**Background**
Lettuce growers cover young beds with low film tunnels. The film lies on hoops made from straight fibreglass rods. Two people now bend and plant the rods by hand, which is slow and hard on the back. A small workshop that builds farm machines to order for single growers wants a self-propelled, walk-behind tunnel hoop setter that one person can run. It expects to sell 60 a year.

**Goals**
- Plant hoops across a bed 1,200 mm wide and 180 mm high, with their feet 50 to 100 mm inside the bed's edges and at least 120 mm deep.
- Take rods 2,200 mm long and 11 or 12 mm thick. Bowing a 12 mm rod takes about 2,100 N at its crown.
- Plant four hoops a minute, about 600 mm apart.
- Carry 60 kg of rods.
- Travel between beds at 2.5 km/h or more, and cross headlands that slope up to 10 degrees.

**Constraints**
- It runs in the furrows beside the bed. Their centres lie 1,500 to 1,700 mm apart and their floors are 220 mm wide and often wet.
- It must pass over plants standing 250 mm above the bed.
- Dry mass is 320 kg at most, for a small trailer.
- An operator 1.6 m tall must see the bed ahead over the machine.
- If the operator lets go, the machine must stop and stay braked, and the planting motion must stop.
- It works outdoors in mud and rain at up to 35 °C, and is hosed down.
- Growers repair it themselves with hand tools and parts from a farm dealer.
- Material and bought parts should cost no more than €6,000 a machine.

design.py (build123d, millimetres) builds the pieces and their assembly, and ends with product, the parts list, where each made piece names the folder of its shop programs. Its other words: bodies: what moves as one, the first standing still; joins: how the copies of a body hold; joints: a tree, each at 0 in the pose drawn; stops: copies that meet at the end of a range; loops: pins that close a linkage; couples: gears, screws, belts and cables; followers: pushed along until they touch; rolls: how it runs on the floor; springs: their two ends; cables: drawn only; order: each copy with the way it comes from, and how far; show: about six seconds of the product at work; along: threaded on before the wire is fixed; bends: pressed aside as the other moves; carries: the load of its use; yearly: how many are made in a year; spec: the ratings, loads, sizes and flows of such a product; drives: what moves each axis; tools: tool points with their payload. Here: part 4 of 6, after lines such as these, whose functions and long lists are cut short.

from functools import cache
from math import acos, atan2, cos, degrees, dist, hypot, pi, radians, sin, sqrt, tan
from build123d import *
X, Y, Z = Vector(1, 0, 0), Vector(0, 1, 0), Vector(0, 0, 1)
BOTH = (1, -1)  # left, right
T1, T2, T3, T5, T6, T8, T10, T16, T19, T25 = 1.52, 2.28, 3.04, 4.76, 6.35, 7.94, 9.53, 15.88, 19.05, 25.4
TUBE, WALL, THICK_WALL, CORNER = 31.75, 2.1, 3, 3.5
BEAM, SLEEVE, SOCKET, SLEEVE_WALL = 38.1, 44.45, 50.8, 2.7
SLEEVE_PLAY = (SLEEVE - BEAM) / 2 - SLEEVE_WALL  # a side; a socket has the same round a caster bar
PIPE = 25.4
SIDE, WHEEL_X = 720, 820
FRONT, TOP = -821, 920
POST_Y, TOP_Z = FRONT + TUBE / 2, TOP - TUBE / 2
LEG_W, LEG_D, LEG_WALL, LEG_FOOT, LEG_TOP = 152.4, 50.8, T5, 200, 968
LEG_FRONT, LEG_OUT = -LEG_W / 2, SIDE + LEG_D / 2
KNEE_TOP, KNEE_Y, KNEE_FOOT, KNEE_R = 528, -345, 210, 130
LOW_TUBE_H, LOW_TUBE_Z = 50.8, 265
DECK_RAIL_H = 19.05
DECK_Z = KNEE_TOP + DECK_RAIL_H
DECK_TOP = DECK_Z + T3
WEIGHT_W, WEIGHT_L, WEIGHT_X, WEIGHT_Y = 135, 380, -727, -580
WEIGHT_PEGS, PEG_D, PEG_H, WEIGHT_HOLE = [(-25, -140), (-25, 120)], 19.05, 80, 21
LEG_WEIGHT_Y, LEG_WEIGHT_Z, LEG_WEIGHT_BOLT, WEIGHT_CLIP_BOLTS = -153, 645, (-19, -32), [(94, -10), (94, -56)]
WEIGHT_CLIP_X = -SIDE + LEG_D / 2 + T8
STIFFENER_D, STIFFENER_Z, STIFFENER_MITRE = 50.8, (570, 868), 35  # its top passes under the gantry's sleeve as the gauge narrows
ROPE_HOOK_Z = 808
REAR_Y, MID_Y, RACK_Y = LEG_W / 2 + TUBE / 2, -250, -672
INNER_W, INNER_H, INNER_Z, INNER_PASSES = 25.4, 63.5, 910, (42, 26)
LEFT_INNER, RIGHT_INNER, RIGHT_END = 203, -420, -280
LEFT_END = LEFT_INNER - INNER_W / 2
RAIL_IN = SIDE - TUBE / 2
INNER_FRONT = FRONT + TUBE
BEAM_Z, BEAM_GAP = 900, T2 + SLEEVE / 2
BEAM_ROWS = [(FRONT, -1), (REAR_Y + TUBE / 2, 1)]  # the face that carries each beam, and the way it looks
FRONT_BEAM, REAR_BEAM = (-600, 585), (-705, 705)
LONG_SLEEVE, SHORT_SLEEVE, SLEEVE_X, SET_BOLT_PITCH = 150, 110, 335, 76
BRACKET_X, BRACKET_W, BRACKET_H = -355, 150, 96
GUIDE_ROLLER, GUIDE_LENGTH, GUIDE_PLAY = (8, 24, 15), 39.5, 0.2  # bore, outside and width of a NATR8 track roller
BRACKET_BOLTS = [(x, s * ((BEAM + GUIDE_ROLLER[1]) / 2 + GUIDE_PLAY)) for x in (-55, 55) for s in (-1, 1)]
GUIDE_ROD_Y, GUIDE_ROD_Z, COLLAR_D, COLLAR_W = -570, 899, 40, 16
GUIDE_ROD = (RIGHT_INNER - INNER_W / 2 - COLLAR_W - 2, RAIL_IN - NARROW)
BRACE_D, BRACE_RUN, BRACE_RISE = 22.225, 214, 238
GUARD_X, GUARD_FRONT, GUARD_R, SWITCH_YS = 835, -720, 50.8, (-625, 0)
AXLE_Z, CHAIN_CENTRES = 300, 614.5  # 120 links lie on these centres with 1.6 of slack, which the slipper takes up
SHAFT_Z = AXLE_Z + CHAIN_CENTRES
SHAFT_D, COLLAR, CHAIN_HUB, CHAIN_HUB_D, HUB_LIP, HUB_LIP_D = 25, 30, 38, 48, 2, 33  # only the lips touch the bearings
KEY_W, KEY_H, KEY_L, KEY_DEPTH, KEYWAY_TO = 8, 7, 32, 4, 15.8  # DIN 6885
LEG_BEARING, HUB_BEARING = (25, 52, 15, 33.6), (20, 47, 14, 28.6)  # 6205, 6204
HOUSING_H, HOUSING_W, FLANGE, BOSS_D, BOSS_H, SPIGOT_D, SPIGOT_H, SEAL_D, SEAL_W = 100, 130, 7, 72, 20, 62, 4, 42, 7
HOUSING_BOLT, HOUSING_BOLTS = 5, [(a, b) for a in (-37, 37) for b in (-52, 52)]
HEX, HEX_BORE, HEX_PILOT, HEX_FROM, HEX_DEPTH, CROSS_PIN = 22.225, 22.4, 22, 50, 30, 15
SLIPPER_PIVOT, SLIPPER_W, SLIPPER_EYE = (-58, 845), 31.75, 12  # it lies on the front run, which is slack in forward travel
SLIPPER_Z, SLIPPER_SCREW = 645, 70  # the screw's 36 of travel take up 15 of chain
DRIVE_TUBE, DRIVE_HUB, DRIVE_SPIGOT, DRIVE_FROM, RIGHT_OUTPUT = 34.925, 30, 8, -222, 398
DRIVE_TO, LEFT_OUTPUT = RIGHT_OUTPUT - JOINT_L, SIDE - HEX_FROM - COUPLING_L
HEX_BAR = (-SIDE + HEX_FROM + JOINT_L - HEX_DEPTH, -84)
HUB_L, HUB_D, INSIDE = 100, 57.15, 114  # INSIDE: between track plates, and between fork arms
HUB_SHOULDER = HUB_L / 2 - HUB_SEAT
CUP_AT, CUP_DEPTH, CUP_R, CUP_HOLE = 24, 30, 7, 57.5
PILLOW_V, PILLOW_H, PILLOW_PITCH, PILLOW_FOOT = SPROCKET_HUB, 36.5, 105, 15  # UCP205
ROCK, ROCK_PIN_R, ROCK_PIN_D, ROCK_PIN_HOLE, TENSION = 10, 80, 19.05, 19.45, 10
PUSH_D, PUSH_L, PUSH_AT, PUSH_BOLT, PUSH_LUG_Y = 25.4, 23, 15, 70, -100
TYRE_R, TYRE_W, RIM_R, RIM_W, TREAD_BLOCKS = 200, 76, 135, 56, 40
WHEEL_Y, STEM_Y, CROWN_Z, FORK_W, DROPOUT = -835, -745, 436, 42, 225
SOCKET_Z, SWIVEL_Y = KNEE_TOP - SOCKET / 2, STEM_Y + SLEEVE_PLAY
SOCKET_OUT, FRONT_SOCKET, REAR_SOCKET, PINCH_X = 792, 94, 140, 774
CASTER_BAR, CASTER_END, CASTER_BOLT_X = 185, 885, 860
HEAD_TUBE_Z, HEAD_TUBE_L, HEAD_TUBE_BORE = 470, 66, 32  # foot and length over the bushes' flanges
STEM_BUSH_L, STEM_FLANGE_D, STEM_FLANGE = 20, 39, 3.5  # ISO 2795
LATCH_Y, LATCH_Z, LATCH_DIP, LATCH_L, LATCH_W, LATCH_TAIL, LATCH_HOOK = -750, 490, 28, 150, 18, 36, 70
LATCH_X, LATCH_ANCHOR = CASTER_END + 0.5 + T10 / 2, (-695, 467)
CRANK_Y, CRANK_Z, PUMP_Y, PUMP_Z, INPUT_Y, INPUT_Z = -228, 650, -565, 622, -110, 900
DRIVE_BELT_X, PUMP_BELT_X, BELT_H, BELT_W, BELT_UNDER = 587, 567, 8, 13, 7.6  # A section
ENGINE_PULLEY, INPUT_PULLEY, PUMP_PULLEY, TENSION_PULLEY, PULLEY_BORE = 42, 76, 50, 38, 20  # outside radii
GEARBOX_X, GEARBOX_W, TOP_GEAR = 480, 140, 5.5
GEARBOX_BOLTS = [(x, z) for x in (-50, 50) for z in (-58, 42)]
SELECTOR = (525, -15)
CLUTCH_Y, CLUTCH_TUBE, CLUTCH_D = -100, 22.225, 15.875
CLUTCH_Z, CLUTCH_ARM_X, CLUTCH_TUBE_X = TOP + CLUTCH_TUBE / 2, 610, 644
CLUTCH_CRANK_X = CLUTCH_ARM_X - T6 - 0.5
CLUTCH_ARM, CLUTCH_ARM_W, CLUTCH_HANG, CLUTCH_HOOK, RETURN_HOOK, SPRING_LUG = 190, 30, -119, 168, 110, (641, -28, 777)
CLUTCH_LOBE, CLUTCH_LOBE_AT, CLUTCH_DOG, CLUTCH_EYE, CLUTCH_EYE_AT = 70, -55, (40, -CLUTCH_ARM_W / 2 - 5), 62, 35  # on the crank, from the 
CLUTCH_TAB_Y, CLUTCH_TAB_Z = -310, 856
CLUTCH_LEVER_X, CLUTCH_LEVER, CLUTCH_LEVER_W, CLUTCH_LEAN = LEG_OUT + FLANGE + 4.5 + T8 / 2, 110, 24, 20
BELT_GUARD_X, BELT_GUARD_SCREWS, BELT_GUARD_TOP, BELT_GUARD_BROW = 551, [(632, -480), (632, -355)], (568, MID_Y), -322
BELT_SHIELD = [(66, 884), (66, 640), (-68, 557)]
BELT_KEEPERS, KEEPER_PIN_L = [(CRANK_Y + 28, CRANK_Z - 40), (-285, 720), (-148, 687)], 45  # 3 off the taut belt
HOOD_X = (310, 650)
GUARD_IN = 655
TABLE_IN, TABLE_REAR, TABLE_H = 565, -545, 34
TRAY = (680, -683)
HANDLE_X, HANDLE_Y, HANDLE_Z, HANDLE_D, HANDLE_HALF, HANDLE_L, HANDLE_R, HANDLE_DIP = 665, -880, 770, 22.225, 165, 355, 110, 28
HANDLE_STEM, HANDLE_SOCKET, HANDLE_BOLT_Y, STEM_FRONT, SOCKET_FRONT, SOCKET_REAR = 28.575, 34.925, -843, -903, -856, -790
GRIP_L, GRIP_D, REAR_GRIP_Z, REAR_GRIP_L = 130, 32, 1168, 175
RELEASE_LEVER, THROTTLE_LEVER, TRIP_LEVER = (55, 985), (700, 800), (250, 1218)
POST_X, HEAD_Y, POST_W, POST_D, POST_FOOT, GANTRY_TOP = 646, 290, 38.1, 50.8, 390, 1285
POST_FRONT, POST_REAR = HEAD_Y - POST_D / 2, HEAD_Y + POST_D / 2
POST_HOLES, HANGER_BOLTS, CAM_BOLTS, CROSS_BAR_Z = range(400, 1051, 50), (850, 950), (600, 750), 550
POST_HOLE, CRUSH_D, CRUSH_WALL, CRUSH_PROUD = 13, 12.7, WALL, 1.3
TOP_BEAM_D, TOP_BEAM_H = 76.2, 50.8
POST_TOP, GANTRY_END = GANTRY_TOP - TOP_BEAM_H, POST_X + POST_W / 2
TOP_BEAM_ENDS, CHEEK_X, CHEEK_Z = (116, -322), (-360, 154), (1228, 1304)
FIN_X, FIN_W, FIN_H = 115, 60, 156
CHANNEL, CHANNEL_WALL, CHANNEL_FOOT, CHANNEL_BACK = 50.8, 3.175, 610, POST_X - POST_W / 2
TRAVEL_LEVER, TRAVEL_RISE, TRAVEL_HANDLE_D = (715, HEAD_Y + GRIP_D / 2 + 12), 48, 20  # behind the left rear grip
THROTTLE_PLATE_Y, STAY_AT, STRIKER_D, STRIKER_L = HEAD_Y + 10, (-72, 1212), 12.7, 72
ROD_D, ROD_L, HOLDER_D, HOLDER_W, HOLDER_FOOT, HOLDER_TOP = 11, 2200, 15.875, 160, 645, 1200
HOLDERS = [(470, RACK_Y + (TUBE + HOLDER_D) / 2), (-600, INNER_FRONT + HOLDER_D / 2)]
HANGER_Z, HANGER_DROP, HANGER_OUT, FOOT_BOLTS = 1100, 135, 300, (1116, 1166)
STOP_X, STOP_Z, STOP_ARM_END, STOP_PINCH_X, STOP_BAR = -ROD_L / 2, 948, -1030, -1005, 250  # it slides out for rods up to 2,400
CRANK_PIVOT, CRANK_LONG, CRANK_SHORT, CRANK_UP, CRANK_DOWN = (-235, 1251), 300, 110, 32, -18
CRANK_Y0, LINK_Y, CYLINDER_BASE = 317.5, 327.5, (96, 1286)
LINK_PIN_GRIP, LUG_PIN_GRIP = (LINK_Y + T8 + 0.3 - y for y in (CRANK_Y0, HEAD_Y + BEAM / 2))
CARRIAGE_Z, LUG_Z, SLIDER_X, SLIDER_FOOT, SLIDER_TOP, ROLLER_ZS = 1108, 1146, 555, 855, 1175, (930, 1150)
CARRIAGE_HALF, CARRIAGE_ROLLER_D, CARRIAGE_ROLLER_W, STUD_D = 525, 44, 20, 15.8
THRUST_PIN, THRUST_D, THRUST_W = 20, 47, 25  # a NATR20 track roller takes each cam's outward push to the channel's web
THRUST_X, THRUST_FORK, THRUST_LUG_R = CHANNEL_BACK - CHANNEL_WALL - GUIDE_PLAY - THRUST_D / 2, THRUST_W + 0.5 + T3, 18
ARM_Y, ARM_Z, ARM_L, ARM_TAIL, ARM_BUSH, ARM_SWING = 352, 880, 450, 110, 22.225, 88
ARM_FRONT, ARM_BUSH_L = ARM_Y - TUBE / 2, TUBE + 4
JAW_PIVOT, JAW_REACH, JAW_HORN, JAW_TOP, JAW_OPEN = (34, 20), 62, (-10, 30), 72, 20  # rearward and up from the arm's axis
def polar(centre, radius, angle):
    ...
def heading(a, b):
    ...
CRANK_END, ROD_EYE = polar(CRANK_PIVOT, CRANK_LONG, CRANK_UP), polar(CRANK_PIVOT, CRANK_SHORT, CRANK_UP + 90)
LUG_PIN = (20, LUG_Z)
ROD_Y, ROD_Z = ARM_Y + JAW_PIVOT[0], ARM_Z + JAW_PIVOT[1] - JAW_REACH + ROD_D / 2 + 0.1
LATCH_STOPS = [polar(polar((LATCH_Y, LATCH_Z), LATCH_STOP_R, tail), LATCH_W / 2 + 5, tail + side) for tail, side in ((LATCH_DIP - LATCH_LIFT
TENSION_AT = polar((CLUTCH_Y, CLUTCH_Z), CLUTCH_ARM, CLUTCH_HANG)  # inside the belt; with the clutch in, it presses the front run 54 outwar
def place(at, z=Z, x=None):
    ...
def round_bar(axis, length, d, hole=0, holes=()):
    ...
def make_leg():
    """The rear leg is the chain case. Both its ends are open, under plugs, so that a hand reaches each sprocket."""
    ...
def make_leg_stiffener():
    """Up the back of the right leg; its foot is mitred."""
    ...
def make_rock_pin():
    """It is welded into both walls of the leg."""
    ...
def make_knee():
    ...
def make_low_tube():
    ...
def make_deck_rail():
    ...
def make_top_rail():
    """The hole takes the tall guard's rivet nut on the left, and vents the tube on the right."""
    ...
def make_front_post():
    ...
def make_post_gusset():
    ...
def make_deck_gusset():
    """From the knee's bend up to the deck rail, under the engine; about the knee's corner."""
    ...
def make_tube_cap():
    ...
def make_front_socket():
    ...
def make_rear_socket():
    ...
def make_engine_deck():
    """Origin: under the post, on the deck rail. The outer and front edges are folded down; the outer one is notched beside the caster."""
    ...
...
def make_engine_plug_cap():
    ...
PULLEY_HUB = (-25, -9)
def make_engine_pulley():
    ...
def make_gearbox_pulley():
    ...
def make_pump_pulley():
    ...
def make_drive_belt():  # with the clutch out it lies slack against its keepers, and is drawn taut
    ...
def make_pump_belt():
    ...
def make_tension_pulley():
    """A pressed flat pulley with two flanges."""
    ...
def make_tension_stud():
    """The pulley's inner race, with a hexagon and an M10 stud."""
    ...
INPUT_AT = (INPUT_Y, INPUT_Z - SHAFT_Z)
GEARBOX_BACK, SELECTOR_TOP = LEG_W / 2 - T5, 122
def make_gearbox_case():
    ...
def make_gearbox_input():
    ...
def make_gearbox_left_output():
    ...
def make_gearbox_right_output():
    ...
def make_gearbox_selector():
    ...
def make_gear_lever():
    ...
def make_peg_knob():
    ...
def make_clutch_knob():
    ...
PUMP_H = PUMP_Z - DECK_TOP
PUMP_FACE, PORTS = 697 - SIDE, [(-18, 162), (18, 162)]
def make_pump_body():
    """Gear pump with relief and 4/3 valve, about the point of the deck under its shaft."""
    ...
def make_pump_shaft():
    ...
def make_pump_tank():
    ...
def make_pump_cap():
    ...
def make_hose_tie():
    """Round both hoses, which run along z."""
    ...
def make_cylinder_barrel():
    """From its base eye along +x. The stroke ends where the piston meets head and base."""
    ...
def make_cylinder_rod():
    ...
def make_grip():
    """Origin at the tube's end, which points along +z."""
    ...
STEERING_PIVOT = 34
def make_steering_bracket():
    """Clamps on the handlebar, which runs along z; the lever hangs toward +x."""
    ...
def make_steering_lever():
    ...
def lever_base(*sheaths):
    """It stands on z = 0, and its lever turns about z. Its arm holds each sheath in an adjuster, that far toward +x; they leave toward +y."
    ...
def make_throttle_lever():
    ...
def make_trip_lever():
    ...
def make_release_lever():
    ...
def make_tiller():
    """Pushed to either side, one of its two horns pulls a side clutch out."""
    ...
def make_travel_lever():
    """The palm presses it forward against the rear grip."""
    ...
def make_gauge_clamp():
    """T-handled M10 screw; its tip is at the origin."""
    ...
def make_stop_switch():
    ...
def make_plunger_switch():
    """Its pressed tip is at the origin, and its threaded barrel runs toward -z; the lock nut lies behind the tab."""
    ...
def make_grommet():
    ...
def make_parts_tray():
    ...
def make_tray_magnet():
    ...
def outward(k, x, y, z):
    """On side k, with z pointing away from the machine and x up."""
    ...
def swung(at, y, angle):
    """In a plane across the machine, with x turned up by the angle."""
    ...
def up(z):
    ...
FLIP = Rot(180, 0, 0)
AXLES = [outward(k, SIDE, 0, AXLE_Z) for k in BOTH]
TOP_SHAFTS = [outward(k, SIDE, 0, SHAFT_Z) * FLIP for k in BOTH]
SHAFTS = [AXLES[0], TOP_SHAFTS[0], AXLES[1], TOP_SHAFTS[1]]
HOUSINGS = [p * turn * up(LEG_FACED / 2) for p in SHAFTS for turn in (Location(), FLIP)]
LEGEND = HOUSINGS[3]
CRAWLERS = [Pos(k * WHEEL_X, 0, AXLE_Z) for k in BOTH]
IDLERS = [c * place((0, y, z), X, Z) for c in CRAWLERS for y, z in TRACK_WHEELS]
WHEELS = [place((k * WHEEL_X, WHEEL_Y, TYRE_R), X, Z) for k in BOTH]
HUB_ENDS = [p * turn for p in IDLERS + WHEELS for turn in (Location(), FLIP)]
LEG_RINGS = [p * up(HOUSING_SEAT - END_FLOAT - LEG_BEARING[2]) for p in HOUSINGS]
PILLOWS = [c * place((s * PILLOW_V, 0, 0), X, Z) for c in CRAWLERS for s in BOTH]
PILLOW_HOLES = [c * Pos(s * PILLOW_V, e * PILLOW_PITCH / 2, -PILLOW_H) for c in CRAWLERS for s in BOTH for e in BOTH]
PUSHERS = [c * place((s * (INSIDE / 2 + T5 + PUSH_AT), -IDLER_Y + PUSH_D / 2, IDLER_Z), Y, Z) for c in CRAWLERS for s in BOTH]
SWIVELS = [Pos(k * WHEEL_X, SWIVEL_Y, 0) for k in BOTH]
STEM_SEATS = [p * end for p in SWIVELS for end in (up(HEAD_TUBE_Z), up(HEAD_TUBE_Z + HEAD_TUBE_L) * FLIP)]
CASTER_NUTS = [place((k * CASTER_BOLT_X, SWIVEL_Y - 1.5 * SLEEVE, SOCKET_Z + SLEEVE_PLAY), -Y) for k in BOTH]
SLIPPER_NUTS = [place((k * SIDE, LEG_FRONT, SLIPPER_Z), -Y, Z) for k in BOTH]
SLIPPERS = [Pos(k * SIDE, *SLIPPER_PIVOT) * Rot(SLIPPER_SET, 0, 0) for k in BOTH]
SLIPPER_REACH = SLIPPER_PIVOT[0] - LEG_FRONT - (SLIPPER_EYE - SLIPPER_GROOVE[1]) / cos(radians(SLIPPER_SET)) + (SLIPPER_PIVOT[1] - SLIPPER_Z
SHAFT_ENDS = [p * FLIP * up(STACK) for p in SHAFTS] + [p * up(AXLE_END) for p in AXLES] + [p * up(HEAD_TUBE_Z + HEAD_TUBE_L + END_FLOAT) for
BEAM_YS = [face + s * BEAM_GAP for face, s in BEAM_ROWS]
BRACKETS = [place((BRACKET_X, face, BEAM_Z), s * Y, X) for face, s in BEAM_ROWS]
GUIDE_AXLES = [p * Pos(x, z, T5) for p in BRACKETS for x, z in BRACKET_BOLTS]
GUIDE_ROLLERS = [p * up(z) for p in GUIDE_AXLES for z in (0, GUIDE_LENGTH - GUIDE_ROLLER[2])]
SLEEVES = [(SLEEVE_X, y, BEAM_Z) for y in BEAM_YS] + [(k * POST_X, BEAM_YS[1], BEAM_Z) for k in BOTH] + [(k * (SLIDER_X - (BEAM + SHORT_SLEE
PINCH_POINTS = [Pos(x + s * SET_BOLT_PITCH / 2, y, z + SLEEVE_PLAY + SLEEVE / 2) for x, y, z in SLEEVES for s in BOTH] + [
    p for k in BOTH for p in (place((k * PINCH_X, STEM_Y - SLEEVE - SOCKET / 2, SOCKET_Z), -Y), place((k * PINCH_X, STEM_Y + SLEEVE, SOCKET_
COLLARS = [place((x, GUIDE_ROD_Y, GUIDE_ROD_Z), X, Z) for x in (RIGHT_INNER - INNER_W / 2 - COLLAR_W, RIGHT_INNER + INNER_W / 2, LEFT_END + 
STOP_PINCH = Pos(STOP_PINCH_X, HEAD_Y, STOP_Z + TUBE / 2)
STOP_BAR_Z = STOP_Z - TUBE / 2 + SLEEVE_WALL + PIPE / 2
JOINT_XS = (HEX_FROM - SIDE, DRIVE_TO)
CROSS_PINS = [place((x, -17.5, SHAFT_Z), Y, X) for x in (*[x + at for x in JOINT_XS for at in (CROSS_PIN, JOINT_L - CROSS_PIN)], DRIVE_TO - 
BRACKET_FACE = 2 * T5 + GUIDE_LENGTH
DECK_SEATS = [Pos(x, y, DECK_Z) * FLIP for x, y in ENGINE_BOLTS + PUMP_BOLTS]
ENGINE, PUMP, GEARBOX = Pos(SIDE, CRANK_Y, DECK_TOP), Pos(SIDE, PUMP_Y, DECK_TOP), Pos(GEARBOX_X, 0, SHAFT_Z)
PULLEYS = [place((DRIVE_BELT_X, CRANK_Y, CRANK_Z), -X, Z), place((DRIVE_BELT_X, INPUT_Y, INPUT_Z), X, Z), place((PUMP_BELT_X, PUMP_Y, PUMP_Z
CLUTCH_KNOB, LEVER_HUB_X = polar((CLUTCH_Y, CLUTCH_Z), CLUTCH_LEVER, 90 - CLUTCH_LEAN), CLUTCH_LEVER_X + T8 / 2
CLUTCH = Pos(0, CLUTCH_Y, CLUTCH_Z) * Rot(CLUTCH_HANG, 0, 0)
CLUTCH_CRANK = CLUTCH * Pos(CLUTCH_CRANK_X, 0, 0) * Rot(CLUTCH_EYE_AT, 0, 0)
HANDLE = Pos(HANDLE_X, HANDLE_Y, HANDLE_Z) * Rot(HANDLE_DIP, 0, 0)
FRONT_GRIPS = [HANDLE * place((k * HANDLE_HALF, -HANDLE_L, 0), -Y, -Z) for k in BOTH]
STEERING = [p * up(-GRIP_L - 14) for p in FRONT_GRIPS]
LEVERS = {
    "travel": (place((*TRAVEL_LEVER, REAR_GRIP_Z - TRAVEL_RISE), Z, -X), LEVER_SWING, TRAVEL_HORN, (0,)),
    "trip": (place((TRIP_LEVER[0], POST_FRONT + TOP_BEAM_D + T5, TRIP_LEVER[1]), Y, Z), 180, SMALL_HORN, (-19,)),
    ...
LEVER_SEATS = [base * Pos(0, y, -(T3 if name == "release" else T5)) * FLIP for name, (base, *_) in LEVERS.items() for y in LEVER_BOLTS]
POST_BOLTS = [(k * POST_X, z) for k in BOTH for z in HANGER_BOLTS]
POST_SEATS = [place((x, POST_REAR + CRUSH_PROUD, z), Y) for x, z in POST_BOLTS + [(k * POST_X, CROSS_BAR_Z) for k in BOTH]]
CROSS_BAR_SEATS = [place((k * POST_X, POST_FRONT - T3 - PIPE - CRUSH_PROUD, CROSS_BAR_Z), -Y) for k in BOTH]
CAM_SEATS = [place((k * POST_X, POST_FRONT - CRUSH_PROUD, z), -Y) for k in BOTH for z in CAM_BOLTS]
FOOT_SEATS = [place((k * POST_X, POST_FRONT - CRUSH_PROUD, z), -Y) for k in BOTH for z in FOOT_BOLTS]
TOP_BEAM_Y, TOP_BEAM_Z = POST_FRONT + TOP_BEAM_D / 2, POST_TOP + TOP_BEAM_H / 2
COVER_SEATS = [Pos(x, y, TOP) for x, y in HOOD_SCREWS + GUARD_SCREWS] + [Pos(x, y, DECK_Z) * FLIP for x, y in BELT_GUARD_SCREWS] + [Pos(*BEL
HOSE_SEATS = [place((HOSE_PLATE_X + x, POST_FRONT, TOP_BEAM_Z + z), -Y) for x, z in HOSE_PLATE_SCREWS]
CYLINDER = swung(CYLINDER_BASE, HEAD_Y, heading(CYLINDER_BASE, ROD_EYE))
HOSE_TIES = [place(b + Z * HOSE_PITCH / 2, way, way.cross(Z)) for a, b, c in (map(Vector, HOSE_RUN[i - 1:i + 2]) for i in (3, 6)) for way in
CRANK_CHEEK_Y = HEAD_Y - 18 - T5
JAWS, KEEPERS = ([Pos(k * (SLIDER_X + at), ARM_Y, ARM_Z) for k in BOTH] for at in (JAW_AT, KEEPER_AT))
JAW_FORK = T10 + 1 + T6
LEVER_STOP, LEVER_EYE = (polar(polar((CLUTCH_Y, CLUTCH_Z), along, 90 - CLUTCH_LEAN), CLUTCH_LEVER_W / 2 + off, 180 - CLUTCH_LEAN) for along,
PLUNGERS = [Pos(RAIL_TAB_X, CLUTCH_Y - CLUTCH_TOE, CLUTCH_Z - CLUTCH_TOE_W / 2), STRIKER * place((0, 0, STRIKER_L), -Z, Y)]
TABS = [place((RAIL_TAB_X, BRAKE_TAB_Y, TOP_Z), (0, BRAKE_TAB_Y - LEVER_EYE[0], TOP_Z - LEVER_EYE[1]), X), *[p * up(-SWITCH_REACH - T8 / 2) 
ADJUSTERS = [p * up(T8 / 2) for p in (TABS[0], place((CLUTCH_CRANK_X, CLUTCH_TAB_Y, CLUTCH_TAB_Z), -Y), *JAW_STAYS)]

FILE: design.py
# Clevis pins: name, diameter, grip, and the places of their heads.
PINS = {
    "Latch pin": (12, 2 * T10 + 0.8, [outward(k, LATCH_X + T10 / 2, LATCH_Y, LATCH_Z) for k in BOTH]),
    "Crank pin": (16, TOP_BEAM_D + 2 * T5 + 0.3, [place((CRANK_PIVOT[0], POST_FRONT - T5, CRANK_PIVOT[1]), -Y)]),
    "Cylinder pin": (16, TOP_BEAM_D + 2 * T5 + 0.3, [place((CYLINDER_BASE[0], POST_FRONT - T5, CYLINDER_BASE[1]), -Y)]),
    "Rod pin": (16, CRANK_Y0 + T10 + 0.3 - CRANK_CHEEK_Y, [place((ROD_EYE[0], CRANK_CHEEK_Y, ROD_EYE[1]), -Y)]),
    "Link pin": (12, LINK_PIN_GRIP, [place((CRANK_END[0], CRANK_Y0, CRANK_END[1]), -Y)]),
    "Lug pin": (12, LUG_PIN_GRIP, [place((LUG_PIN[0], HEAD_Y + BEAM / 2, LUG_Z), -Y)]),
    "Arm pin": (16, ARM_Y + ARM_BUSH_L / 2 + 0.3 - HEAD_Y + BEAM / 2, [place((k * SLIDER_X, HEAD_Y - BEAM / 2, ARM_Z), -Y) for k in BOTH]),
    "Jaw pin": (12, JAW_FORK + T6 + 0.3, [p * place((-k * (JAW_FORK + T6) / 2, *JAW_PIVOT), -k * X, Z) for k, p in zip(BOTH, JAWS)]),
    "Slipper pin": (12, LEG_D + 0.5, [outward(k, LEG_OUT, *SLIPPER_PIVOT) for k in BOTH]),
    "Thrust pin": (THRUST_PIN, THRUST_FORK + T3 + 0.5, [place((k * THRUST_X, HEAD_Y - (THRUST_FORK + T3) / 2, ARM_Z), -Y) for k in BOTH]),
}
TIGHT_PINS = {"Link pin": "Bell crank-1", "Lug pin": "Carriage lug-1"}  # these are made, and pressed in


def pins(name):
    d, grip, places = PINS[name]
    return [p * clevis_pin(d, grip) for p in places]


def clips(d):
    return [p * up(-grip - CLIPS[d][2]) * clip(d) for size, grip, places in PINS.values() if size == d for p in places]


def base_of(name):
    at, _, _, sheaths = LEVERS[name]
    return at * lever_base(*sheaths)


def set_at(name):
    at, angle, *_ = LEVERS[name]
    return at * Rot(0, 0, angle)


# Spring anchors, and the points where the springs' hooks lie on them.
LATCH_ANCHORS = [(outward(k, CASTER_END, *LATCH_ANCHOR), outward(k, LATCH_X + T10 / 2, *polar((LATCH_Y, LATCH_Z), LATCH_HOOK, 180 + LATCH_DIP))) for k in BOTH]
CLUTCH_ANCHORS = [place(SPRING_LUG, -X, Z), *[CLUTCH * place((CLUTCH_ARM_X + T6 / 2, y, 0), X, Z) for y in (RETURN_HOOK, CLUTCH_HOOK)]]
CRANK_ANCHOR = CLUTCH * place((CLUTCH_CRANK_X + T6 / 2, *polar((0, 0), CLUTCH_LOBE, CLUTCH_LOBE_AT)), X, Z)
LATCH_POST, CRANK_POST = (ANCHOR_POST + 0.5 + t for t in (T10, T6))
LATCH_SPRINGS = [((a * up(LATCH_POST)).position, (b * up(ANCHOR_POST)).position) for a, b in LATCH_ANCHORS]
RETURN_SPRING = [(a * up(ANCHOR_POST)).position for a in CLUTCH_ANCHORS[:2]]
CLUTCH_SPRING = [(CRANK_ANCHOR * up(CRANK_POST)).position, (CLUTCH_ANCHORS[2] * up(ANCHOR_POST)).position]
JAW_SPRINGS = [[(p * Pos(0, JAW_HORN[0], z)).position for z in (JAW_TOP, JAW_HORN[1])] for p in JAWS]
LATCH_COIL, CLUTCH_COIL, RETURN_COIL, JAW_COIL = (14, 2), (24, 3.5), (16, 1.6), (15, 1.4)  # outside, wire


def make_latch_spring():
    return coil(LATCH_SPRINGS[0], *LATCH_COIL)


def make_clutch_spring():
    return coil(CLUTCH_SPRING, *CLUTCH_COIL, HEAVY_ANCHOR)


def make_return_spring():
    return coil(RETURN_SPRING, *RETURN_COIL)


def make_jaw_spring():
    """Pressed between the jaw's horn and the stay, round the cable."""
    return round_bar("Z", JAW_TOP - JAW_HORN[1], JAW_COIL[0], JAW_COIL[0] - 2 * JAW_COIL[1])


def each(piece, places):
    return [p * piece for p in places]


if __name__ == "__main__":
    assembly = Compound(children=[
        *each(make_leg(), [Pos(k * SIDE, 0, LEG_FOOT) for k in BOTH]),  # Leg
        *each(make_leg_plug(), [Pos(k * SIDE, 0, 0) * end for end in (up(LEG_TOP), up(LEG_FOOT) * FLIP) for k in BOTH]),  # Leg plug
        *each(make_rock_pin(), [outward(k, SIDE - LEG_D / 2, 0, AXLE_Z - ROCK_PIN_R) for k in BOTH]),  # Rock pin
        Pos(-SIDE, (LEG_W + STIFFENER_D) / 2, STIFFENER_Z[0]) * make_leg_stiffener(),  # Leg stiffener-1
        *each(make_knee(), [Pos(k * SIDE, STEM_Y + SLEEVE + SOCKET / 2, KNEE_TOP - TUBE / 2) for k in BOTH]),  # Knee
        *each(make_low_tube(), [Pos(k * SIDE, KNEE_Y + TUBE / 2, LOW_TUBE_Z) for k in BOTH]),  # Low tube
        *each(make_deck_rail(), [Pos(k * SIDE, FRONT, KNEE_TOP + DECK_RAIL_H / 2) for k in BOTH]),  # Deck rail
        *each(make_top_rail(), [Pos(k * SIDE, FRONT, TOP_Z) for k in BOTH]),  # Top rail
        *each(make_front_post(), [Pos(k * SIDE, POST_Y, DECK_TOP) for k in BOTH]),  # Front post
        *each(make_post_gusset(), [Pos(k * SIDE, INNER_FRONT, TOP - TUBE) for k in BOTH]),  # Post gusset
        Pos(SIDE + (TUBE + T3) / 2, KNEE_Y, KNEE_TOP) * make_deck_gusset(),  # Deck gusset-1
        *each(make_rope_hook(), [Pos(k * SIDE, y, ROPE_HOOK_Z) * Rot(0, 0, turn) for k in BOTH for y, turn in ((INNER_FRONT, 0), (LEG_FRONT, 180))]),  # Rope hook
        *each(make_tube_cap(), [place((k * SIDE, FRONT - T1 / 2, TOP_Z), Y, X) for k in BOTH] + [Pos(k * SIDE, KNEE_Y, KNEE_FOOT - T1 / 2) for k in BOTH] + [outward(k, LEG_OUT + T1 / 2, REAR_Y, TOP_Z) for k in BOTH]),  # Tube cap
        *each(make_front_socket(), [Pos(k * SOCKET_OUT, STEM_Y - SLEEVE, SOCKET_Z) * Rot(0, 90 + 90 * k, 0) for k in BOTH]),  # Front socket
        *each(make_rear_socket(), [Pos(k * SOCKET_OUT, STEM_Y + SLEEVE, SOCKET_Z) * Rot(0, 0, 90 + 90 * k) for k in BOTH]),  # Rear socket
        Pos(SIDE, POST_Y, DECK_Z) * make_engine_deck(),  # Engine deck-1
        Pos(WEIGHT_X, WEIGHT_Y, DECK_Z + T3 / 2) * make_weight_deck(),  # Weight deck-1
        *each(make_weight_peg(), [Pos(WEIGHT_X + x, WEIGHT_Y + y, DECK_Z) for x, y in WEIGHT_PEGS]),  # Weight peg
        *each(make_counterweight(), [Pos(WEIGHT_X, WEIGHT_Y, DECK_TOP + T25 * i) for i in (0.5, 1.5)]),  # Counterweight
        Pos(WEIGHT_CLIP_X - T19 / 2, LEG_WEIGHT_Y, LEG_WEIGHT_Z) * make_leg_weight(),  # Leg weight-1
        Pos(WEIGHT_CLIP_X + T5 / 2, LEG_WEIGHT_Y, LEG_WEIGHT_Z) * make_weight_clip(),  # Weight clip-1
        Pos(WEIGHT_CLIP_X - T8 / 2, LEG_WEIGHT_Y, LEG_WEIGHT_Z) * make_weight_pad(),  # Weight pad-1
        Pos(WEIGHT_CLIP_X, LEG_WEIGHT_Y, LEG_WEIGHT_Z) * place((T5, *LEG_WEIGHT_BOLT), X) * bolt(8, 20),  # Weight bolt with thread lock-1
        *each(bolt(8, 12), [Pos(WEIGHT_CLIP_X, LEG_WEIGHT_Y, LEG_WEIGHT_Z) * place((T5, y, z), X) for y, z in WEIGHT_CLIP_BOLTS]),  # Weight clip bolt with thread lock
        Pos(LEFT_END, POST_Y, TOP_Z) * make_front_cross_tube(),  # Front cross tube-1
        Pos(LEFT_END, REAR_Y, TOP_Z) * make_rear_cross_tube(),  # Rear cross tube-1
        Pos(LEFT_END + INNER_W, RACK_Y, TOP_Z) * make_rack_cross_tube(),  # Rack cross tube-1
        Pos(LEFT_END + INNER_W, MID_Y, TOP_Z) * make_hood_cross_tube(),  # Hood cross tube-1
        Pos(-RAIL_IN, POST_Y, TOP_Z) * make_front_cross_arm(),  # Front cross arm-1
        Pos(-LEG_OUT, REAR_Y, TOP_Z) * make_rear_cross_arm(),  # Rear cross arm-1
        *each(make_inner_rail(), [Pos(x, INNER_FRONT, INNER_Z) for x in (LEFT_INNER, RIGHT_INNER)]),  # Inner rail
        Pos(RAIL_IN, POST_Y, TOP - TUBE - BRACE_RISE) * Rot(0, -BRACE_LEAN, 0) * make_brace(),  # Brace-1
        Pos(-RAIL_IN + PIPE / 2, POST_Y, DECK_TOP) * make_bent_brace(),  # Bent brace-1
        Pos(GUARD_X, 0, TOP_Z) * make_guard_rail(),  # Guard rail-1
        Pos(GEARBOX_X, GEARBOX_BACK + T5 / 2, SHAFT_Z) * make_gearbox_plate(),  # Gearbox plate-1
        *each(make_rod_holder(), [Pos(x, y, HOLDER_FOOT) for x, y in HOLDERS]),  # Rod holder
        Pos(HOLDERS[0][0], HOLDERS[0][1] + HOLDER_W, HOLDER_TOP) * make_peg_knob(),  # Peg knob-1
        Pos((TABLE_IN + SIDE + TUBE / 2) / 2, (FRONT + TABLE_REAR) / 2, TOP) * make_table(),  # Table-1
        Pos(*TRAY, TOP + TABLE_H + T1 / 2) * make_parts_tray(),  # Parts tray-1
        Pos(*TRAY, TOP + TABLE_H + T1 / 2) * make_tray_magnet(),  # Tray magnet-1
        Pos(FRONT_BEAM[0], BEAM_YS[0], BEAM_Z) * make_front_beam(),  # Front beam-1
        Pos(REAR_BEAM[0], BEAM_YS[1], BEAM_Z) * make_rear_beam(),  # Rear beam-1
        *each(make_long_sleeve(), [Pos(x - LONG_SLEEVE / 2, y, z + SLEEVE_PLAY) for x, y, z in SLEEVES[:2]]),  # Long sleeve
        *each(make_short_sleeve(), [Pos(x - SHORT_SLEEVE / 2, y, z + SLEEVE_PLAY) for x, y, z in SLEEVES[2:4]]),  # Hanger sleeve
        *each(make_short_sleeve(), [Pos(x - SHORT_SLEEVE / 2, y, z + SLEEVE_PLAY) for x, y, z in SLEEVES[4:]]),  # Carriage sleeve
        *each(make_sleeve_pad(), [Pos(SLEEVE_X, face + s * T2 / 2, TOP_Z) for face, s in BEAM_ROWS]),  # Sleeve pad
        *each(make_weld_nut(), PINCH_POINTS + [p * up(BRACKET_FACE) for p in BRACKETS] + [STOP_PINCH] + CASTER_NUTS + SLIPPER_NUTS),  # Weld nut
        *each(make_thin_nut(), [p * up(WELD_NUT) for p in PINCH_POINTS + [STOP_PINCH]]),  # Pinch nut
        *each(bolt(10, 20), [p * up(20 - SLEEVE_WALL - 2 * SLEEVE_PLAY) for p in PINCH_POINTS] + [STOP_PINCH * up(20 + PIPE + SLEEVE_WALL - TUBE)]),  # Pinch bolt
        *each(bolt(10, 20), [p * up(WELD_NUT) for p in CASTER_NUTS]),  # Caster bar bolt with thread lock
        *each(make_bracket_back(), [Pos(BRACKET_X, face + s * T5 / 2, BEAM_Z) for face, s in BEAM_ROWS]),  # Bracket back
        *each(make_bracket_face(), [Pos(BRACKET_X, face + s * (1.5 * T5 + GUIDE_LENGTH), BEAM_Z) for face, s in BEAM_ROWS]),  # Bracket face
        *each(make_guide_spacer(), [p * up(GUIDE_ROLLER[2]) for p in GUIDE_AXLES]),  # Guide spacer
        *each(make_guide_roller(), GUIDE_ROLLERS),  # Guide roller
        *each(make_guide_roller_race(), GUIDE_ROLLERS),  # Guide roller race
        *each(bolt(8, 60), [p * Pos(x, z, BRACKET_FACE) for p in BRACKETS for x, z in BRACKET_BOLTS]),  # Bracket bolt
        *each(lock_nut(8), [p * Pos(x, z, 0) * FLIP for p in BRACKETS for x, z in BRACKET_BOLTS]),  # Bracket nut
        *each(make_gauge_clamp(), [p * up(BEAM_GAP + BEAM / 2) * Rot(0, 0, 90) for p in BRACKETS]),  # Gauge clamp
        Pos(GUIDE_ROD[0], GUIDE_ROD_Y, GUIDE_ROD_Z) * make_guide_rod(),  # Guide rod-1
        *each(make_shaft_collar(), COLLARS),  # Shaft collar
        *each(make_set_screw(), [p * place((PIPE / 2 + 8, 0, COLLAR_W / 2), X) for p in COLLARS] + [p * place((0, PULLEY_BORE / 2 + 8, sum(PULLEY_HUB) / 2), Y) for p in PULLEYS]),  # Set screw
        *each(make_bearing_housing(), HOUSINGS),  # Bearing housing
        *each(bolt(HOUSING_BOLT, 14), [p * Pos(a, b, FLANGE + T1 * (p is LEGEND and a * b > 0)) for p in HOUSINGS for a, b in HOUSING_BOLTS]),  # Housing bolt with thread lock
        LEGEND * up(FLANGE) * Rot(0, 0, heading((0, 0), HOUSING_BOLTS[-1])) * make_legend_strip(),  # Legend strip-1
        *each(outer_ring(LEG_BEARING), LEG_RINGS),  # Leg bearing outer ring
        *each(inner_ring(LEG_BEARING), LEG_RINGS),  # Leg bearing inner ring
        *each(make_lip_seal(), [p * up(BOSS_H - SEAL_W) for p in HOUSINGS[::2]]),  # Lip seal
        *each(make_bearing_cap(), [p * up(BOSS_H) for p in HOUSINGS[1::2]]),  # Bearing cap
        *each(make_track_axle(), AXLES),  # Track axle
        *each(make_top_shaft(), TOP_SHAFTS),  # Top shaft
        *each(make_key(), [p * Pos(SHAFT_D / 2 - KEY_DEPTH, 0, 0) for p in SHAFTS + [a * up(AXLE_KEYS[1]) for a in AXLES]]),  # Key
        *each(make_end_washer(), [p * up(T5 / 2) for p in SHAFT_ENDS]),  # End washer
        *each(bolt(10, 20), [p * up(T5) for p in SHAFT_ENDS]),  # End bolt with thread lock
        *each(make_chain_wheel(), AXLES),  # Chain wheel
        *each(make_chain_pinion(), TOP_SHAFTS),  # Chain pinion
        *each(make_chain(), [place((k * SIDE, 0, AXLE_Z), X, Z) for k in BOTH]),  # Chain
        *each(make_chain_slipper(), SLIPPERS),  # Chain slipper
        *each(bolt(10, SLIPPER_SCREW), [p * up(SLIPPER_SCREW - SLIPPER_REACH) for p in SLIPPER_NUTS]),  # Slipper screw with thread lock
        *each(make_thin_nut(), [p * up(WELD_NUT) for p in SLIPPER_NUTS]),  # Slipper nut
        place((HEX_BAR[0], 0, SHAFT_Z), X, Z) * make_hexagon_bar(),  # Hexagon bar-1
        place((DRIVE_FROM + DRIVE_HUB, 0, SHAFT_Z), X, Z) * make_drive_tube(),  # Drive tube-1
        *each(make_drive_hub(), [place((DRIVE_FROM, 0, SHAFT_Z), X, Z), place((DRIVE_TO, 0, SHAFT_Z), -X, Z)]),  # Drive hub
        place((DRIVE_TO - HEX_DEPTH, 0, SHAFT_Z), X, Z) * make_drive_stub(),  # Drive stub-1
        *each(make_universal_joint(), [place((x, 0, SHAFT_Z), X, Z) for x in JOINT_XS]),  # Universal joint
        place((LEFT_OUTPUT, 0, SHAFT_Z), X, Z) * make_coupling(),  # Coupling-1
        *each(make_spring_pin(), CROSS_PINS),  # Spring pin
        *each(make_track(), CRAWLERS),  # Track
        *each(make_track_sprocket(), [p * up(AXLE_KEYS[1]) for p in AXLES]),  # Track sprocket
        *each(make_sprocket_hub(), [p * up(AXLE_KEYS[1]) for p in AXLES]),  # Sprocket hub
        *each(make_pillow_block(), PILLOWS),  # Pillow block
        *each(make_pillow_insert(), PILLOWS),  # Pillow insert
        *each(make_washer(), [p * up(PILLOW_FOOT) for p in PILLOW_HOLES]),  # Pillow washer
        *each(bolt(10, 35), [p * up(PILLOW_FOOT + WASHER_T) * Rot(0, 0, 90) for p in PILLOW_HOLES]),  # Pillow bolt
        *each(lock_nut(10), [p * up(-T5) * FLIP for p in PILLOW_HOLES]),  # Pillow nut
        *each(make_left_track_plate(), CRAWLERS),  # Left track plate
        *each(make_right_track_plate(), CRAWLERS),  # Right track plate
        *each(make_tension_lug(), [Pos(p.position.X, PUSH_LUG_Y, p.position.Z) for p in PUSHERS]),  # Tension lug
        *each(bolt(10, PUSH_BOLT), [p * up(PUSH_BOLT) for p in PUSHERS]),  # Tension bolt
        *each(make_thin_nut(), [place((p.position.X, PUSH_LUG_Y + T10 / 2, p.position.Z), Y, Z) for p in PUSHERS]),  # Tension nut
        *each(make_tension_collar(), [HUB_ENDS[i] * up(INSIDE / 2 + T5) for i in (0, 1, 6, 7)]),  # Tension collar
        *each(bolt(10, 45), [HUB_ENDS[i] * up(INSIDE / 2 + T5 + PUSH_L) for i in (0, 1, 6, 7)]),  # Tension axle bolt with thread lock
        *each(bolt(10, 25), [HUB_ENDS[i] * up(INSIDE / 2 + T5) for i in (2, 3, 4, 5, 8, 9, 10, 11)] + [p * up(INSIDE / 2 + T8) for p in HUB_ENDS[12:]]),  # Axle bolt with thread lock
        *each(make_idler_hub(), IDLERS),  # Idler hub
        *each(make_idler_cup(), [HUB_ENDS[i] * up(CUP_AT) for i in (0, 1, 2, 3, 6, 7, 8, 9)]),  # Idler cup
        *each(make_roller_cup(), [HUB_ENDS[i] * up(CUP_AT) for i in (4, 5, 10, 11)]),  # Roller cup
        *each(make_wheel_axle(), IDLERS + WHEELS),  # Wheel axle
        *each(make_axle_spacer(), [p * up(HUB_SHOULDER + HUB_BEARING[2]) for p in HUB_ENDS]),  # Axle spacer
        *each(make_hub_seal(), [p * up(HUB_L / 2 - SEAL_W) for p in HUB_ENDS]),  # Hub seal
        *each(outer_ring(HUB_BEARING), [p * up(HUB_SHOULDER) for p in HUB_ENDS]),  # Hub bearing outer ring
        *each(inner_ring(HUB_BEARING), [p * up(HUB_SHOULDER) for p in HUB_ENDS]),  # Hub bearing inner ring
        *each(make_tyre(), WHEELS),  # Tyre
        *each(make_wheel_disc(), WHEELS),  # Wheel disc
        *each(make_caster_bar(), [Pos(k * (CASTER_END - CASTER_BAR), SWIVEL_Y + s * SLEEVE, SOCKET_Z + SLEEVE_PLAY) * Rot(0, 90 - 90 * k, 0) for k in BOTH for s in (-1, 1)]),  # Caster bar
        *each(make_head_tube(), [p * up(HEAD_TUBE_Z + STEM_FLANGE) for p in SWIVELS]),  # Head tube
        *each(make_stem_bush(), STEM_SEATS),  # Stem bush
        *each(make_fork_stem(), [p * up(CROWN_Z) for p in SWIVELS]),  # Fork stem
        *each(make_fork_crown(), [p * up(CROWN_Z + T10 / 2) * Rot(0, 90 - 90 * k, 0) for k, p in zip(BOTH, SWIVELS)]),  # Fork crown
        *each(make_fork_arm(), [Pos(k * WHEEL_X + s * (INSIDE + T8) / 2, WHEEL_Y, TYRE_R) for k in BOTH for s in BOTH]),  # Fork arm
        *each(make_latch_lug(), [Pos(k * (CASTER_END - T10 / 2), LATCH_Y, LATCH_Z) for k in BOTH]),  # Latch lug
        *each(make_latch(), [Pos(k * LATCH_X, LATCH_Y, LATCH_Z) * Rot(LATCH_DIP, 0, 0) for k in BOTH]),  # Latch
        *each(make_latch_spring(), [hooked(ends) for ends in LATCH_SPRINGS]),  # Latch spring
        *each(spring_anchor(), [b for a, b in LATCH_ANCHORS] + CLUTCH_ANCHORS[:2]),  # Spring anchor
        *each(spring_anchor(LATCH_POST), [a for a, b in LATCH_ANCHORS]),  # Latch anchor
        CRANK_ANCHOR * spring_anchor(CRANK_POST, HEAVY_ANCHOR),  # Crank anchor-1
        CLUTCH_ANCHORS[2] * spring_anchor(ANCHOR_POST, HEAVY_ANCHOR),  # Clutch anchor-1
        *each(make_stop_screw(), [outward(k, CASTER_END, *at) for k in BOTH for at in LATCH_STOPS] + [CLUTCH * place((CLUTCH_CRANK_X + T6 / 2, *CLUTCH_DOG), X)]),  # Stop screw
        ENGINE * make_engine_crankcase(),  # Engine crankcase-1
        ENGINE * up(CRANK_H) * make_engine_crankshaft(),  # Engine crankshaft-1
        ENGINE * make_engine_fan_cover(),  # Engine fan cover-1

        ENGINE * make_engine_starter(),  # Engine starter-1
        ENGINE * make_engine_muffler(),  # Engine muffler-1
        ENGINE * make_engine_heat_shield(),  # Engine heat shield-1
        ENGINE * make_engine_tank(),  # Engine fuel tank-1
        ENGINE * make_engine_air_cleaner(),  # Engine air cleaner-1
        ENGINE * make_engine_carburettor(),  # Engine carburettor-1
        ENGINE * make_engine_plug_cap(),  # Engine plug cap-1
        *each(make_small_washer(), DECK_SEATS),  # Deck washer
        *each(bolt(8, 16), [p * up(SMALL_WASHER_T) for p in DECK_SEATS]),  # Deck bolt with thread lock
        PUMP * make_pump_body(),  # Pump body-1
        PUMP * up(PUMP_H) * make_pump_shaft(),  # Pump shaft-1
        PUMP * place((PUMP_FACE, 0, PUMP_H), X, Z) * make_pump_tank(),  # Pump tank-1
        PUMP * Pos(-58, -50, 158) * make_pump_cap(),  # Pump cap-1
        *each(make_hose_tie(), HOSE_TIES),  # Hose tie
        PULLEYS[0] * make_engine_pulley(),  # Engine pulley-1
        PULLEYS[1] * make_gearbox_pulley(),  # Gearbox pulley-1
        PULLEYS[2] * make_pump_pulley(),  # Pump pulley-1
        Pos(DRIVE_BELT_X, CRANK_Y, CRANK_Z) * make_drive_belt(),  # Drive belt-1
        Pos(PUMP_BELT_X, CRANK_Y, CRANK_Z) * make_pump_belt(),  # Pump belt-1
        Pos(BELT_GUARD_X, 0, DECK_Z) * make_belt_guard(),  # Belt guard-1
        *each(make_belt_keeper(), [Pos(BELT_GUARD_X + T1 / 2, y, z) for y, z in BELT_KEEPERS]),  # Belt keeper
        Pos(SIDE - LEG_D / 2, *BELT_SHIELD[0]) * make_belt_shield(),  # Belt shield-1
        GEARBOX * make_gearbox_case(),  # Gearbox case-1
        GEARBOX * Pos(0, *INPUT_AT) * make_gearbox_input(),  # Gearbox input-1
        GEARBOX * place((0, 0, 0), X, Z) * make_gearbox_left_output(),  # Gearbox left output-1
        GEARBOX * place((0, 0, 0), -X, Z) * make_gearbox_right_output(),  # Gearbox right output-1
        Pos(*SELECTOR, SHAFT_Z) * make_gearbox_selector(),  # Gearbox selector-1
        Pos(*SELECTOR, SHAFT_Z + SELECTOR_TOP) * make_gear_lever(),  # Gear lever-1
        *each(bolt(10, 20), [GEARBOX * place((x, LEG_W / 2, z), Y) for x, z in GEARBOX_BOLTS]),  # Gearbox bolt with thread lock
        Pos(CLUTCH_TUBE_X, CLUTCH_Y, CLUTCH_Z) * make_clutch_tube(),  # Clutch tube-1
        Pos(CLUTCH_CRANK_X - T6 / 2, CLUTCH_Y, CLUTCH_Z) * make_clutch_shaft(),  # Clutch shaft-1
        CLUTCH_CRANK * make_clutch_crank(),  # Clutch crank-1
        Pos(CLUTCH_ARM_X, 0, 0) * CLUTCH * make_clutch_arm(),  # Clutch arm-1
        Pos(CLUTCH_ARM_X + T6 / 2, CLUTCH_Y, CLUTCH_Z) * make_clutch_spacer(),  # Clutch spacer-1
        Pos(CLUTCH_LEVER_X, CLUTCH_Y, CLUTCH_Z) * Rot(-CLUTCH_LEAN, 0, 0) * make_clutch_lever(),  # Clutch lever-1
        Pos(LEVER_HUB_X, CLUTCH_Y, CLUTCH_Z) * make_lever_hub(),  # Lever hub-1
        place((LEVER_HUB_X + 10, CLUTCH_Y - CLUTCH_TUBE / 2, CLUTCH_Z), -Y, Z) * bolt(6, 35),  # Lever hub bolt-1
        place((LEVER_HUB_X + 10, CLUTCH_Y + CLUTCH_TUBE / 2, CLUTCH_Z), Y, Z) * lock_nut(6),  # Lever hub nut-1
        outward(1, LEG_OUT + T3, *LEVER_STOP) * make_clutch_stop(),  # Clutch stop-1
        outward(1, LEVER_HUB_X, *CLUTCH_KNOB) * make_clutch_knob(),  # Clutch knob-1
        outward(1, DRIVE_BELT_X, *TENSION_AT) * make_tension_pulley(),  # Tension pulley-1
        outward(1, DRIVE_BELT_X, *TENSION_AT) * make_tension_stud(),  # Tension pulley stud-1
        outward(1, CLUTCH_ARM_X + T6 / 2, *TENSION_AT) * make_thin_nut(),  # Tension pulley nut-1
        place(SPRING_LUG, X, Z) * make_spring_lug(),  # Spring lug-1
        hooked(CLUTCH_SPRING, HEAVY_ANCHOR) * make_clutch_spring(),  # Clutch spring-1
        hooked(RETURN_SPRING) * make_return_spring(),  # Return spring-1
        Pos(CLUTCH_CRANK_X, CLUTCH_TAB_Y, TOP - TUBE) * make_clutch_tab(),  # Clutch tab-1
        Pos(HOOD_X[0], 0, TOP) * make_hood(),  # Hood-1
        Pos(HOOD_X[1] + T1 / 2, 0, TOP) * make_hood_end(),  # Hood end-1
        place(GROMMET_AT, HOOD_NORMAL) * make_grommet(),  # Grommet-1
        Pos(GUARD_IN, 0, TOP) * make_tall_guard(),  # Tall guard-1
        Pos(LEG_OUT + T3 / 2, 0, TOP) * make_guard_side(),  # Guard side-1
        *each(make_rivet_nut(), [p * FLIP for p in COVER_SEATS + HOSE_SEATS]),  # Rivet nut
        *each(bolt(5, 12), [p * up(T1) for p in COVER_SEATS] + [p * up(T2) for p in HOSE_SEATS]),  # Cover screw with thread lock
        Pos(HANDLE_X, FRONT - T8 / 2, HANDLE_Z) * make_handle_plate(),  # Handle plate-1
        Pos(HANDLE_X, SOCKET_FRONT, HANDLE_Z) * make_handle_socket(),  # Handle socket-1
        Pos(HANDLE_X, STEM_FRONT, HANDLE_Z) * make_handle_stem(),  # Handle stem-1
        *each(make_handlebar_half(), [HANDLE, HANDLE * Rot(0, 180, 0)]),  # Handlebar half
        Pos(HANDLE_X, HANDLE_Y, HANDLE_Z) * make_handlebar_gusset(),  # Handlebar gusset-1
        Pos(HANDLE_X, HANDLE_BOLT_Y, HANDLE_Z + HANDLE_SOCKET / 2) * bolt(8, 45),  # Handle bolt-1
        *each(lock_nut(8), [Pos(HANDLE_X, HANDLE_BOLT_Y, HANDLE_Z - HANDLE_SOCKET / 2) * FLIP] + [Pos(GUARD_X, y, TOP_Z - PIPE / 2) * FLIP for y in SWITCH_YS]),  # Lock nut
        *each(make_rear_handle(), [outward(k, GANTRY_END, HEAD_Y, REAR_GRIP_Z) for k in BOTH]),  # Rear handle
        *each(make_grip(), FRONT_GRIPS + [outward(k, GANTRY_END + REAR_GRIP_L, HEAD_Y, REAR_GRIP_Z) for k in BOTH]),  # Grip
        *each(make_steering_bracket(), STEERING),  # Steering bracket
        *each(make_steering_lever(), [p * Pos(STEERING_PIVOT, 0, 0) for p in STEERING]),  # Steering lever
        Pos(TRIP_LEVER[0], POST_FRONT + TOP_BEAM_D + T5 / 2, TRIP_LEVER[1]) * make_trip_plate(),  # Trip plate-1
        Pos(THROTTLE_LEVER[0], THROTTLE_PLATE_Y, THROTTLE_LEVER[1]) * make_throttle_plate(),  # Throttle plate-1
        Pos(*TRAVEL_LEVER, REAR_GRIP_Z - TRAVEL_RISE - T5 / 2) * make_travel_plate(),  # Travel plate-1
        Pos(LEVERS["tiller"][0].position) * up(-T5 / 2) * make_tiller_plate(),  # Tiller plate-1
        base_of("travel"),  # Travel lever base-1
        set_at("travel") * make_travel_lever(),  # Travel lever-1
        base_of("trip"),  # Trip lever base-1
        set_at("trip") * make_trip_lever(),  # Trip lever-1
        base_of("throttle"),  # Throttle lever base-1
        set_at("throttle") * make_throttle_lever(),  # Throttle lever-1
        base_of("release"),  # Release lever base-1
        set_at("release") * make_release_lever(),  # Release lever-1
        base_of("tiller"),  # Tiller base-1
        set_at("tiller") * make_tiller(),  # Tiller-1
        *each(bolt(6, 12), LEVER_SEATS),  # Lever bolt with thread lock
        *each(make_cable_tab(), TABS),  # Cable tab
        *each(make_cable_adjuster(), ADJUSTERS),  # Cable adjuster
        *each(make_stop_switch(), [Pos(GUARD_X, y, TOP_Z + PIPE / 2) for y in SWITCH_YS]),  # Stop switch
        *each(make_plunger_switch(), PLUNGERS),  # Interlock switch
        *each(make_hanger_stub(), [Pos(k * POST_X, BEAM_YS[1] + SLEEVE / 2, BEAM_Z) for k in BOTH]),  # Hanger stub
        *each(make_hanger_plate(), [Pos(k * POST_X, POST_FRONT - T6 / 2, BEAM_Z) for k in BOTH]),  # Hanger plate
        *each(make_gantry_post(), [Pos(k * POST_X, HEAD_Y, POST_FOOT) for k in BOTH]),  # Gantry post
        *each(make_post_sleeve(), [p * FLIP for p in POST_SEATS + CAM_SEATS + FOOT_SEATS]),  # Post sleeve
        *each(make_cross_bar_sleeve(), [p * FLIP for p in CROSS_BAR_SEATS]),  # Cross bar sleeve
        *each(make_small_washer(), POST_SEATS + CROSS_BAR_SEATS + CAM_SEATS + FOOT_SEATS),  # Post washer
        *each(bolt(8, 75), [p * up(SMALL_WASHER_T) for p in POST_SEATS[:4]]),  # Post bolt
        *each(bolt(8, 75), [p * FLIP * up(CRUSH_PROUD + POST_D + T8) for p in CAM_SEATS]),  # Cam bolt
        *each(bolt(8, 100), [p * up(SMALL_WASHER_T) for p in POST_SEATS[4:]]),  # Cross bar bolt
        *each(lock_nut(8), [place((x, POST_FRONT - T6, z), -Y) for x, z in POST_BOLTS] + [p * up(SMALL_WASHER_T) for p in CROSS_BAR_SEATS + CAM_SEATS]),  # Post nut
        *each(make_guide_channel(), [Pos(k * CHANNEL_BACK, HEAD_Y, CHANNEL_FOOT) * Rot(0, 0, 90 * k) for k in BOTH]),  # Guide channel
        Pos(TOP_BEAM_ENDS[0], TOP_BEAM_Y, TOP_BEAM_Z) * make_left_top_beam(),  # Left top beam-1
        Pos(-GANTRY_END, TOP_BEAM_Y, TOP_BEAM_Z) * make_right_top_beam(),  # Right top beam-1
        *each(make_beam_cap(), [Pos(k * (GANTRY_END + T1 / 2), TOP_BEAM_Y, TOP_BEAM_Z) for k in BOTH]),  # Beam cap
        *each(make_cheek(), [Pos(CRANK_PIVOT[0], TOP_BEAM_Y - s * (TOP_BEAM_D + T5) / 2, CRANK_PIVOT[1]) for s in BOTH]),  # Cheek
        *each(make_gantry_gusset(), [Pos(k * (GANTRY_END - 4), POST_FRONT - T3 / 2, GANTRY_TOP - 4) * Rot(0, 0, 90 - 90 * k) for k in BOTH]),  # Gantry gusset
        Pos(FIN_X, POST_FRONT + TOP_BEAM_D + T5 - T3 / 2, CHEEK_Z[1]) * make_gantry_fin(),  # Gantry fin-1
        Pos(HOSE_PLATE_X, POST_FRONT - T2 / 2, TOP_BEAM_Z) * make_hose_plate(),  # Hose plate-1
        Pos(HOSE_PLATE_X - 22, POST_FRONT + 10, POST_TOP) * make_hook(),  # Hook-1
        Pos(STAY_AT[0], POST_FRONT - 1.5 * T5, STAY_AT[1]) * make_cable_stay(),  # Cable stay-1
        Pos(-GANTRY_END, POST_FRONT - T3 - PIPE / 2, CROSS_BAR_Z) * make_cross_bar(),  # Cross bar-1
        *each(make_cross_bar_foot(), [Pos(k * POST_X, POST_FRONT - T3 / 2, CROSS_BAR_Z) for k in BOTH]),  # Cross bar foot
        *each(make_cam_plate(), [Pos(k * POST_X, POST_REAR + T8 / 2, CAM_BOLTS[0]) * Rot(0, 0, 90 - 90 * k) for k in BOTH]),  # Cam plate
        *each(make_rod_hanger(), [Pos(k * POST_X, POST_REAR + T8, HANGER_Z) for k in BOTH]),  # Rod hanger
        *each(make_rod_chute(), [Pos(k * POST_X, ROD_Y, ROD_Z) for k in BOTH]),  # Rod chute
        *each(make_hanger_foot(), [Pos(k * POST_X, POST_REAR + T8 / 2, HANGER_Z) for k in BOTH]),  # Hanger foot
        *each(bolt(8, 65), [p * up(SMALL_WASHER_T) for p in FOOT_SEATS]),  # Hanger bolt with thread lock
        Pos(STOP_ARM_END, HEAD_Y, STOP_Z) * make_stop_arm(),  # Stop arm-1
        Pos(STOP_X, HEAD_Y, STOP_BAR_Z) * make_stop_bar(),  # Stop bar-1
        Pos(STOP_X - T2 / 2, HEAD_Y, STOP_Z) * make_rod_stop(),  # Rod stop-1
        CYLINDER * make_cylinder_barrel(),  # Cylinder barrel-1
        CYLINDER * make_cylinder_rod(),  # Cylinder rod-1
        Pos(CYLINDER_BASE[0], POST_REAR + 0.2, CYLINDER_BASE[1]) * make_cylinder_spacer(),  # Cylinder spacer-1
        swung(CRANK_PIVOT, CRANK_Y0 + T10 / 2, CRANK_UP) * make_bell_crank(),  # Bell crank-1
        swung(CRANK_PIVOT, CRANK_CHEEK_Y + T5 / 2, CRANK_UP) * make_crank_cheek(),  # Crank cheek-1
        Pos(CRANK_PIVOT[0], POST_FRONT + 0.5, CRANK_PIVOT[1]) * make_crank_boss(),  # Crank boss-1
        swung(LUG_PIN, LINK_Y + T8 / 2, heading(LUG_PIN, CRANK_END)) * make_head_link(),  # Head link-1
        Pos(-CARRIAGE_HALF, HEAD_Y, CARRIAGE_Z) * make_carriage_beam(),  # Carriage beam-1
        Pos(LUG_PIN[0], HEAD_Y + (BEAM + T16) / 2, LUG_Z) * make_carriage_lug(),  # Carriage lug-1
        place((LUG_PIN[0], HEAD_Y + BEAM / 2 + T16, LUG_Z), Y) * make_link_washer(),  # Link washer-1
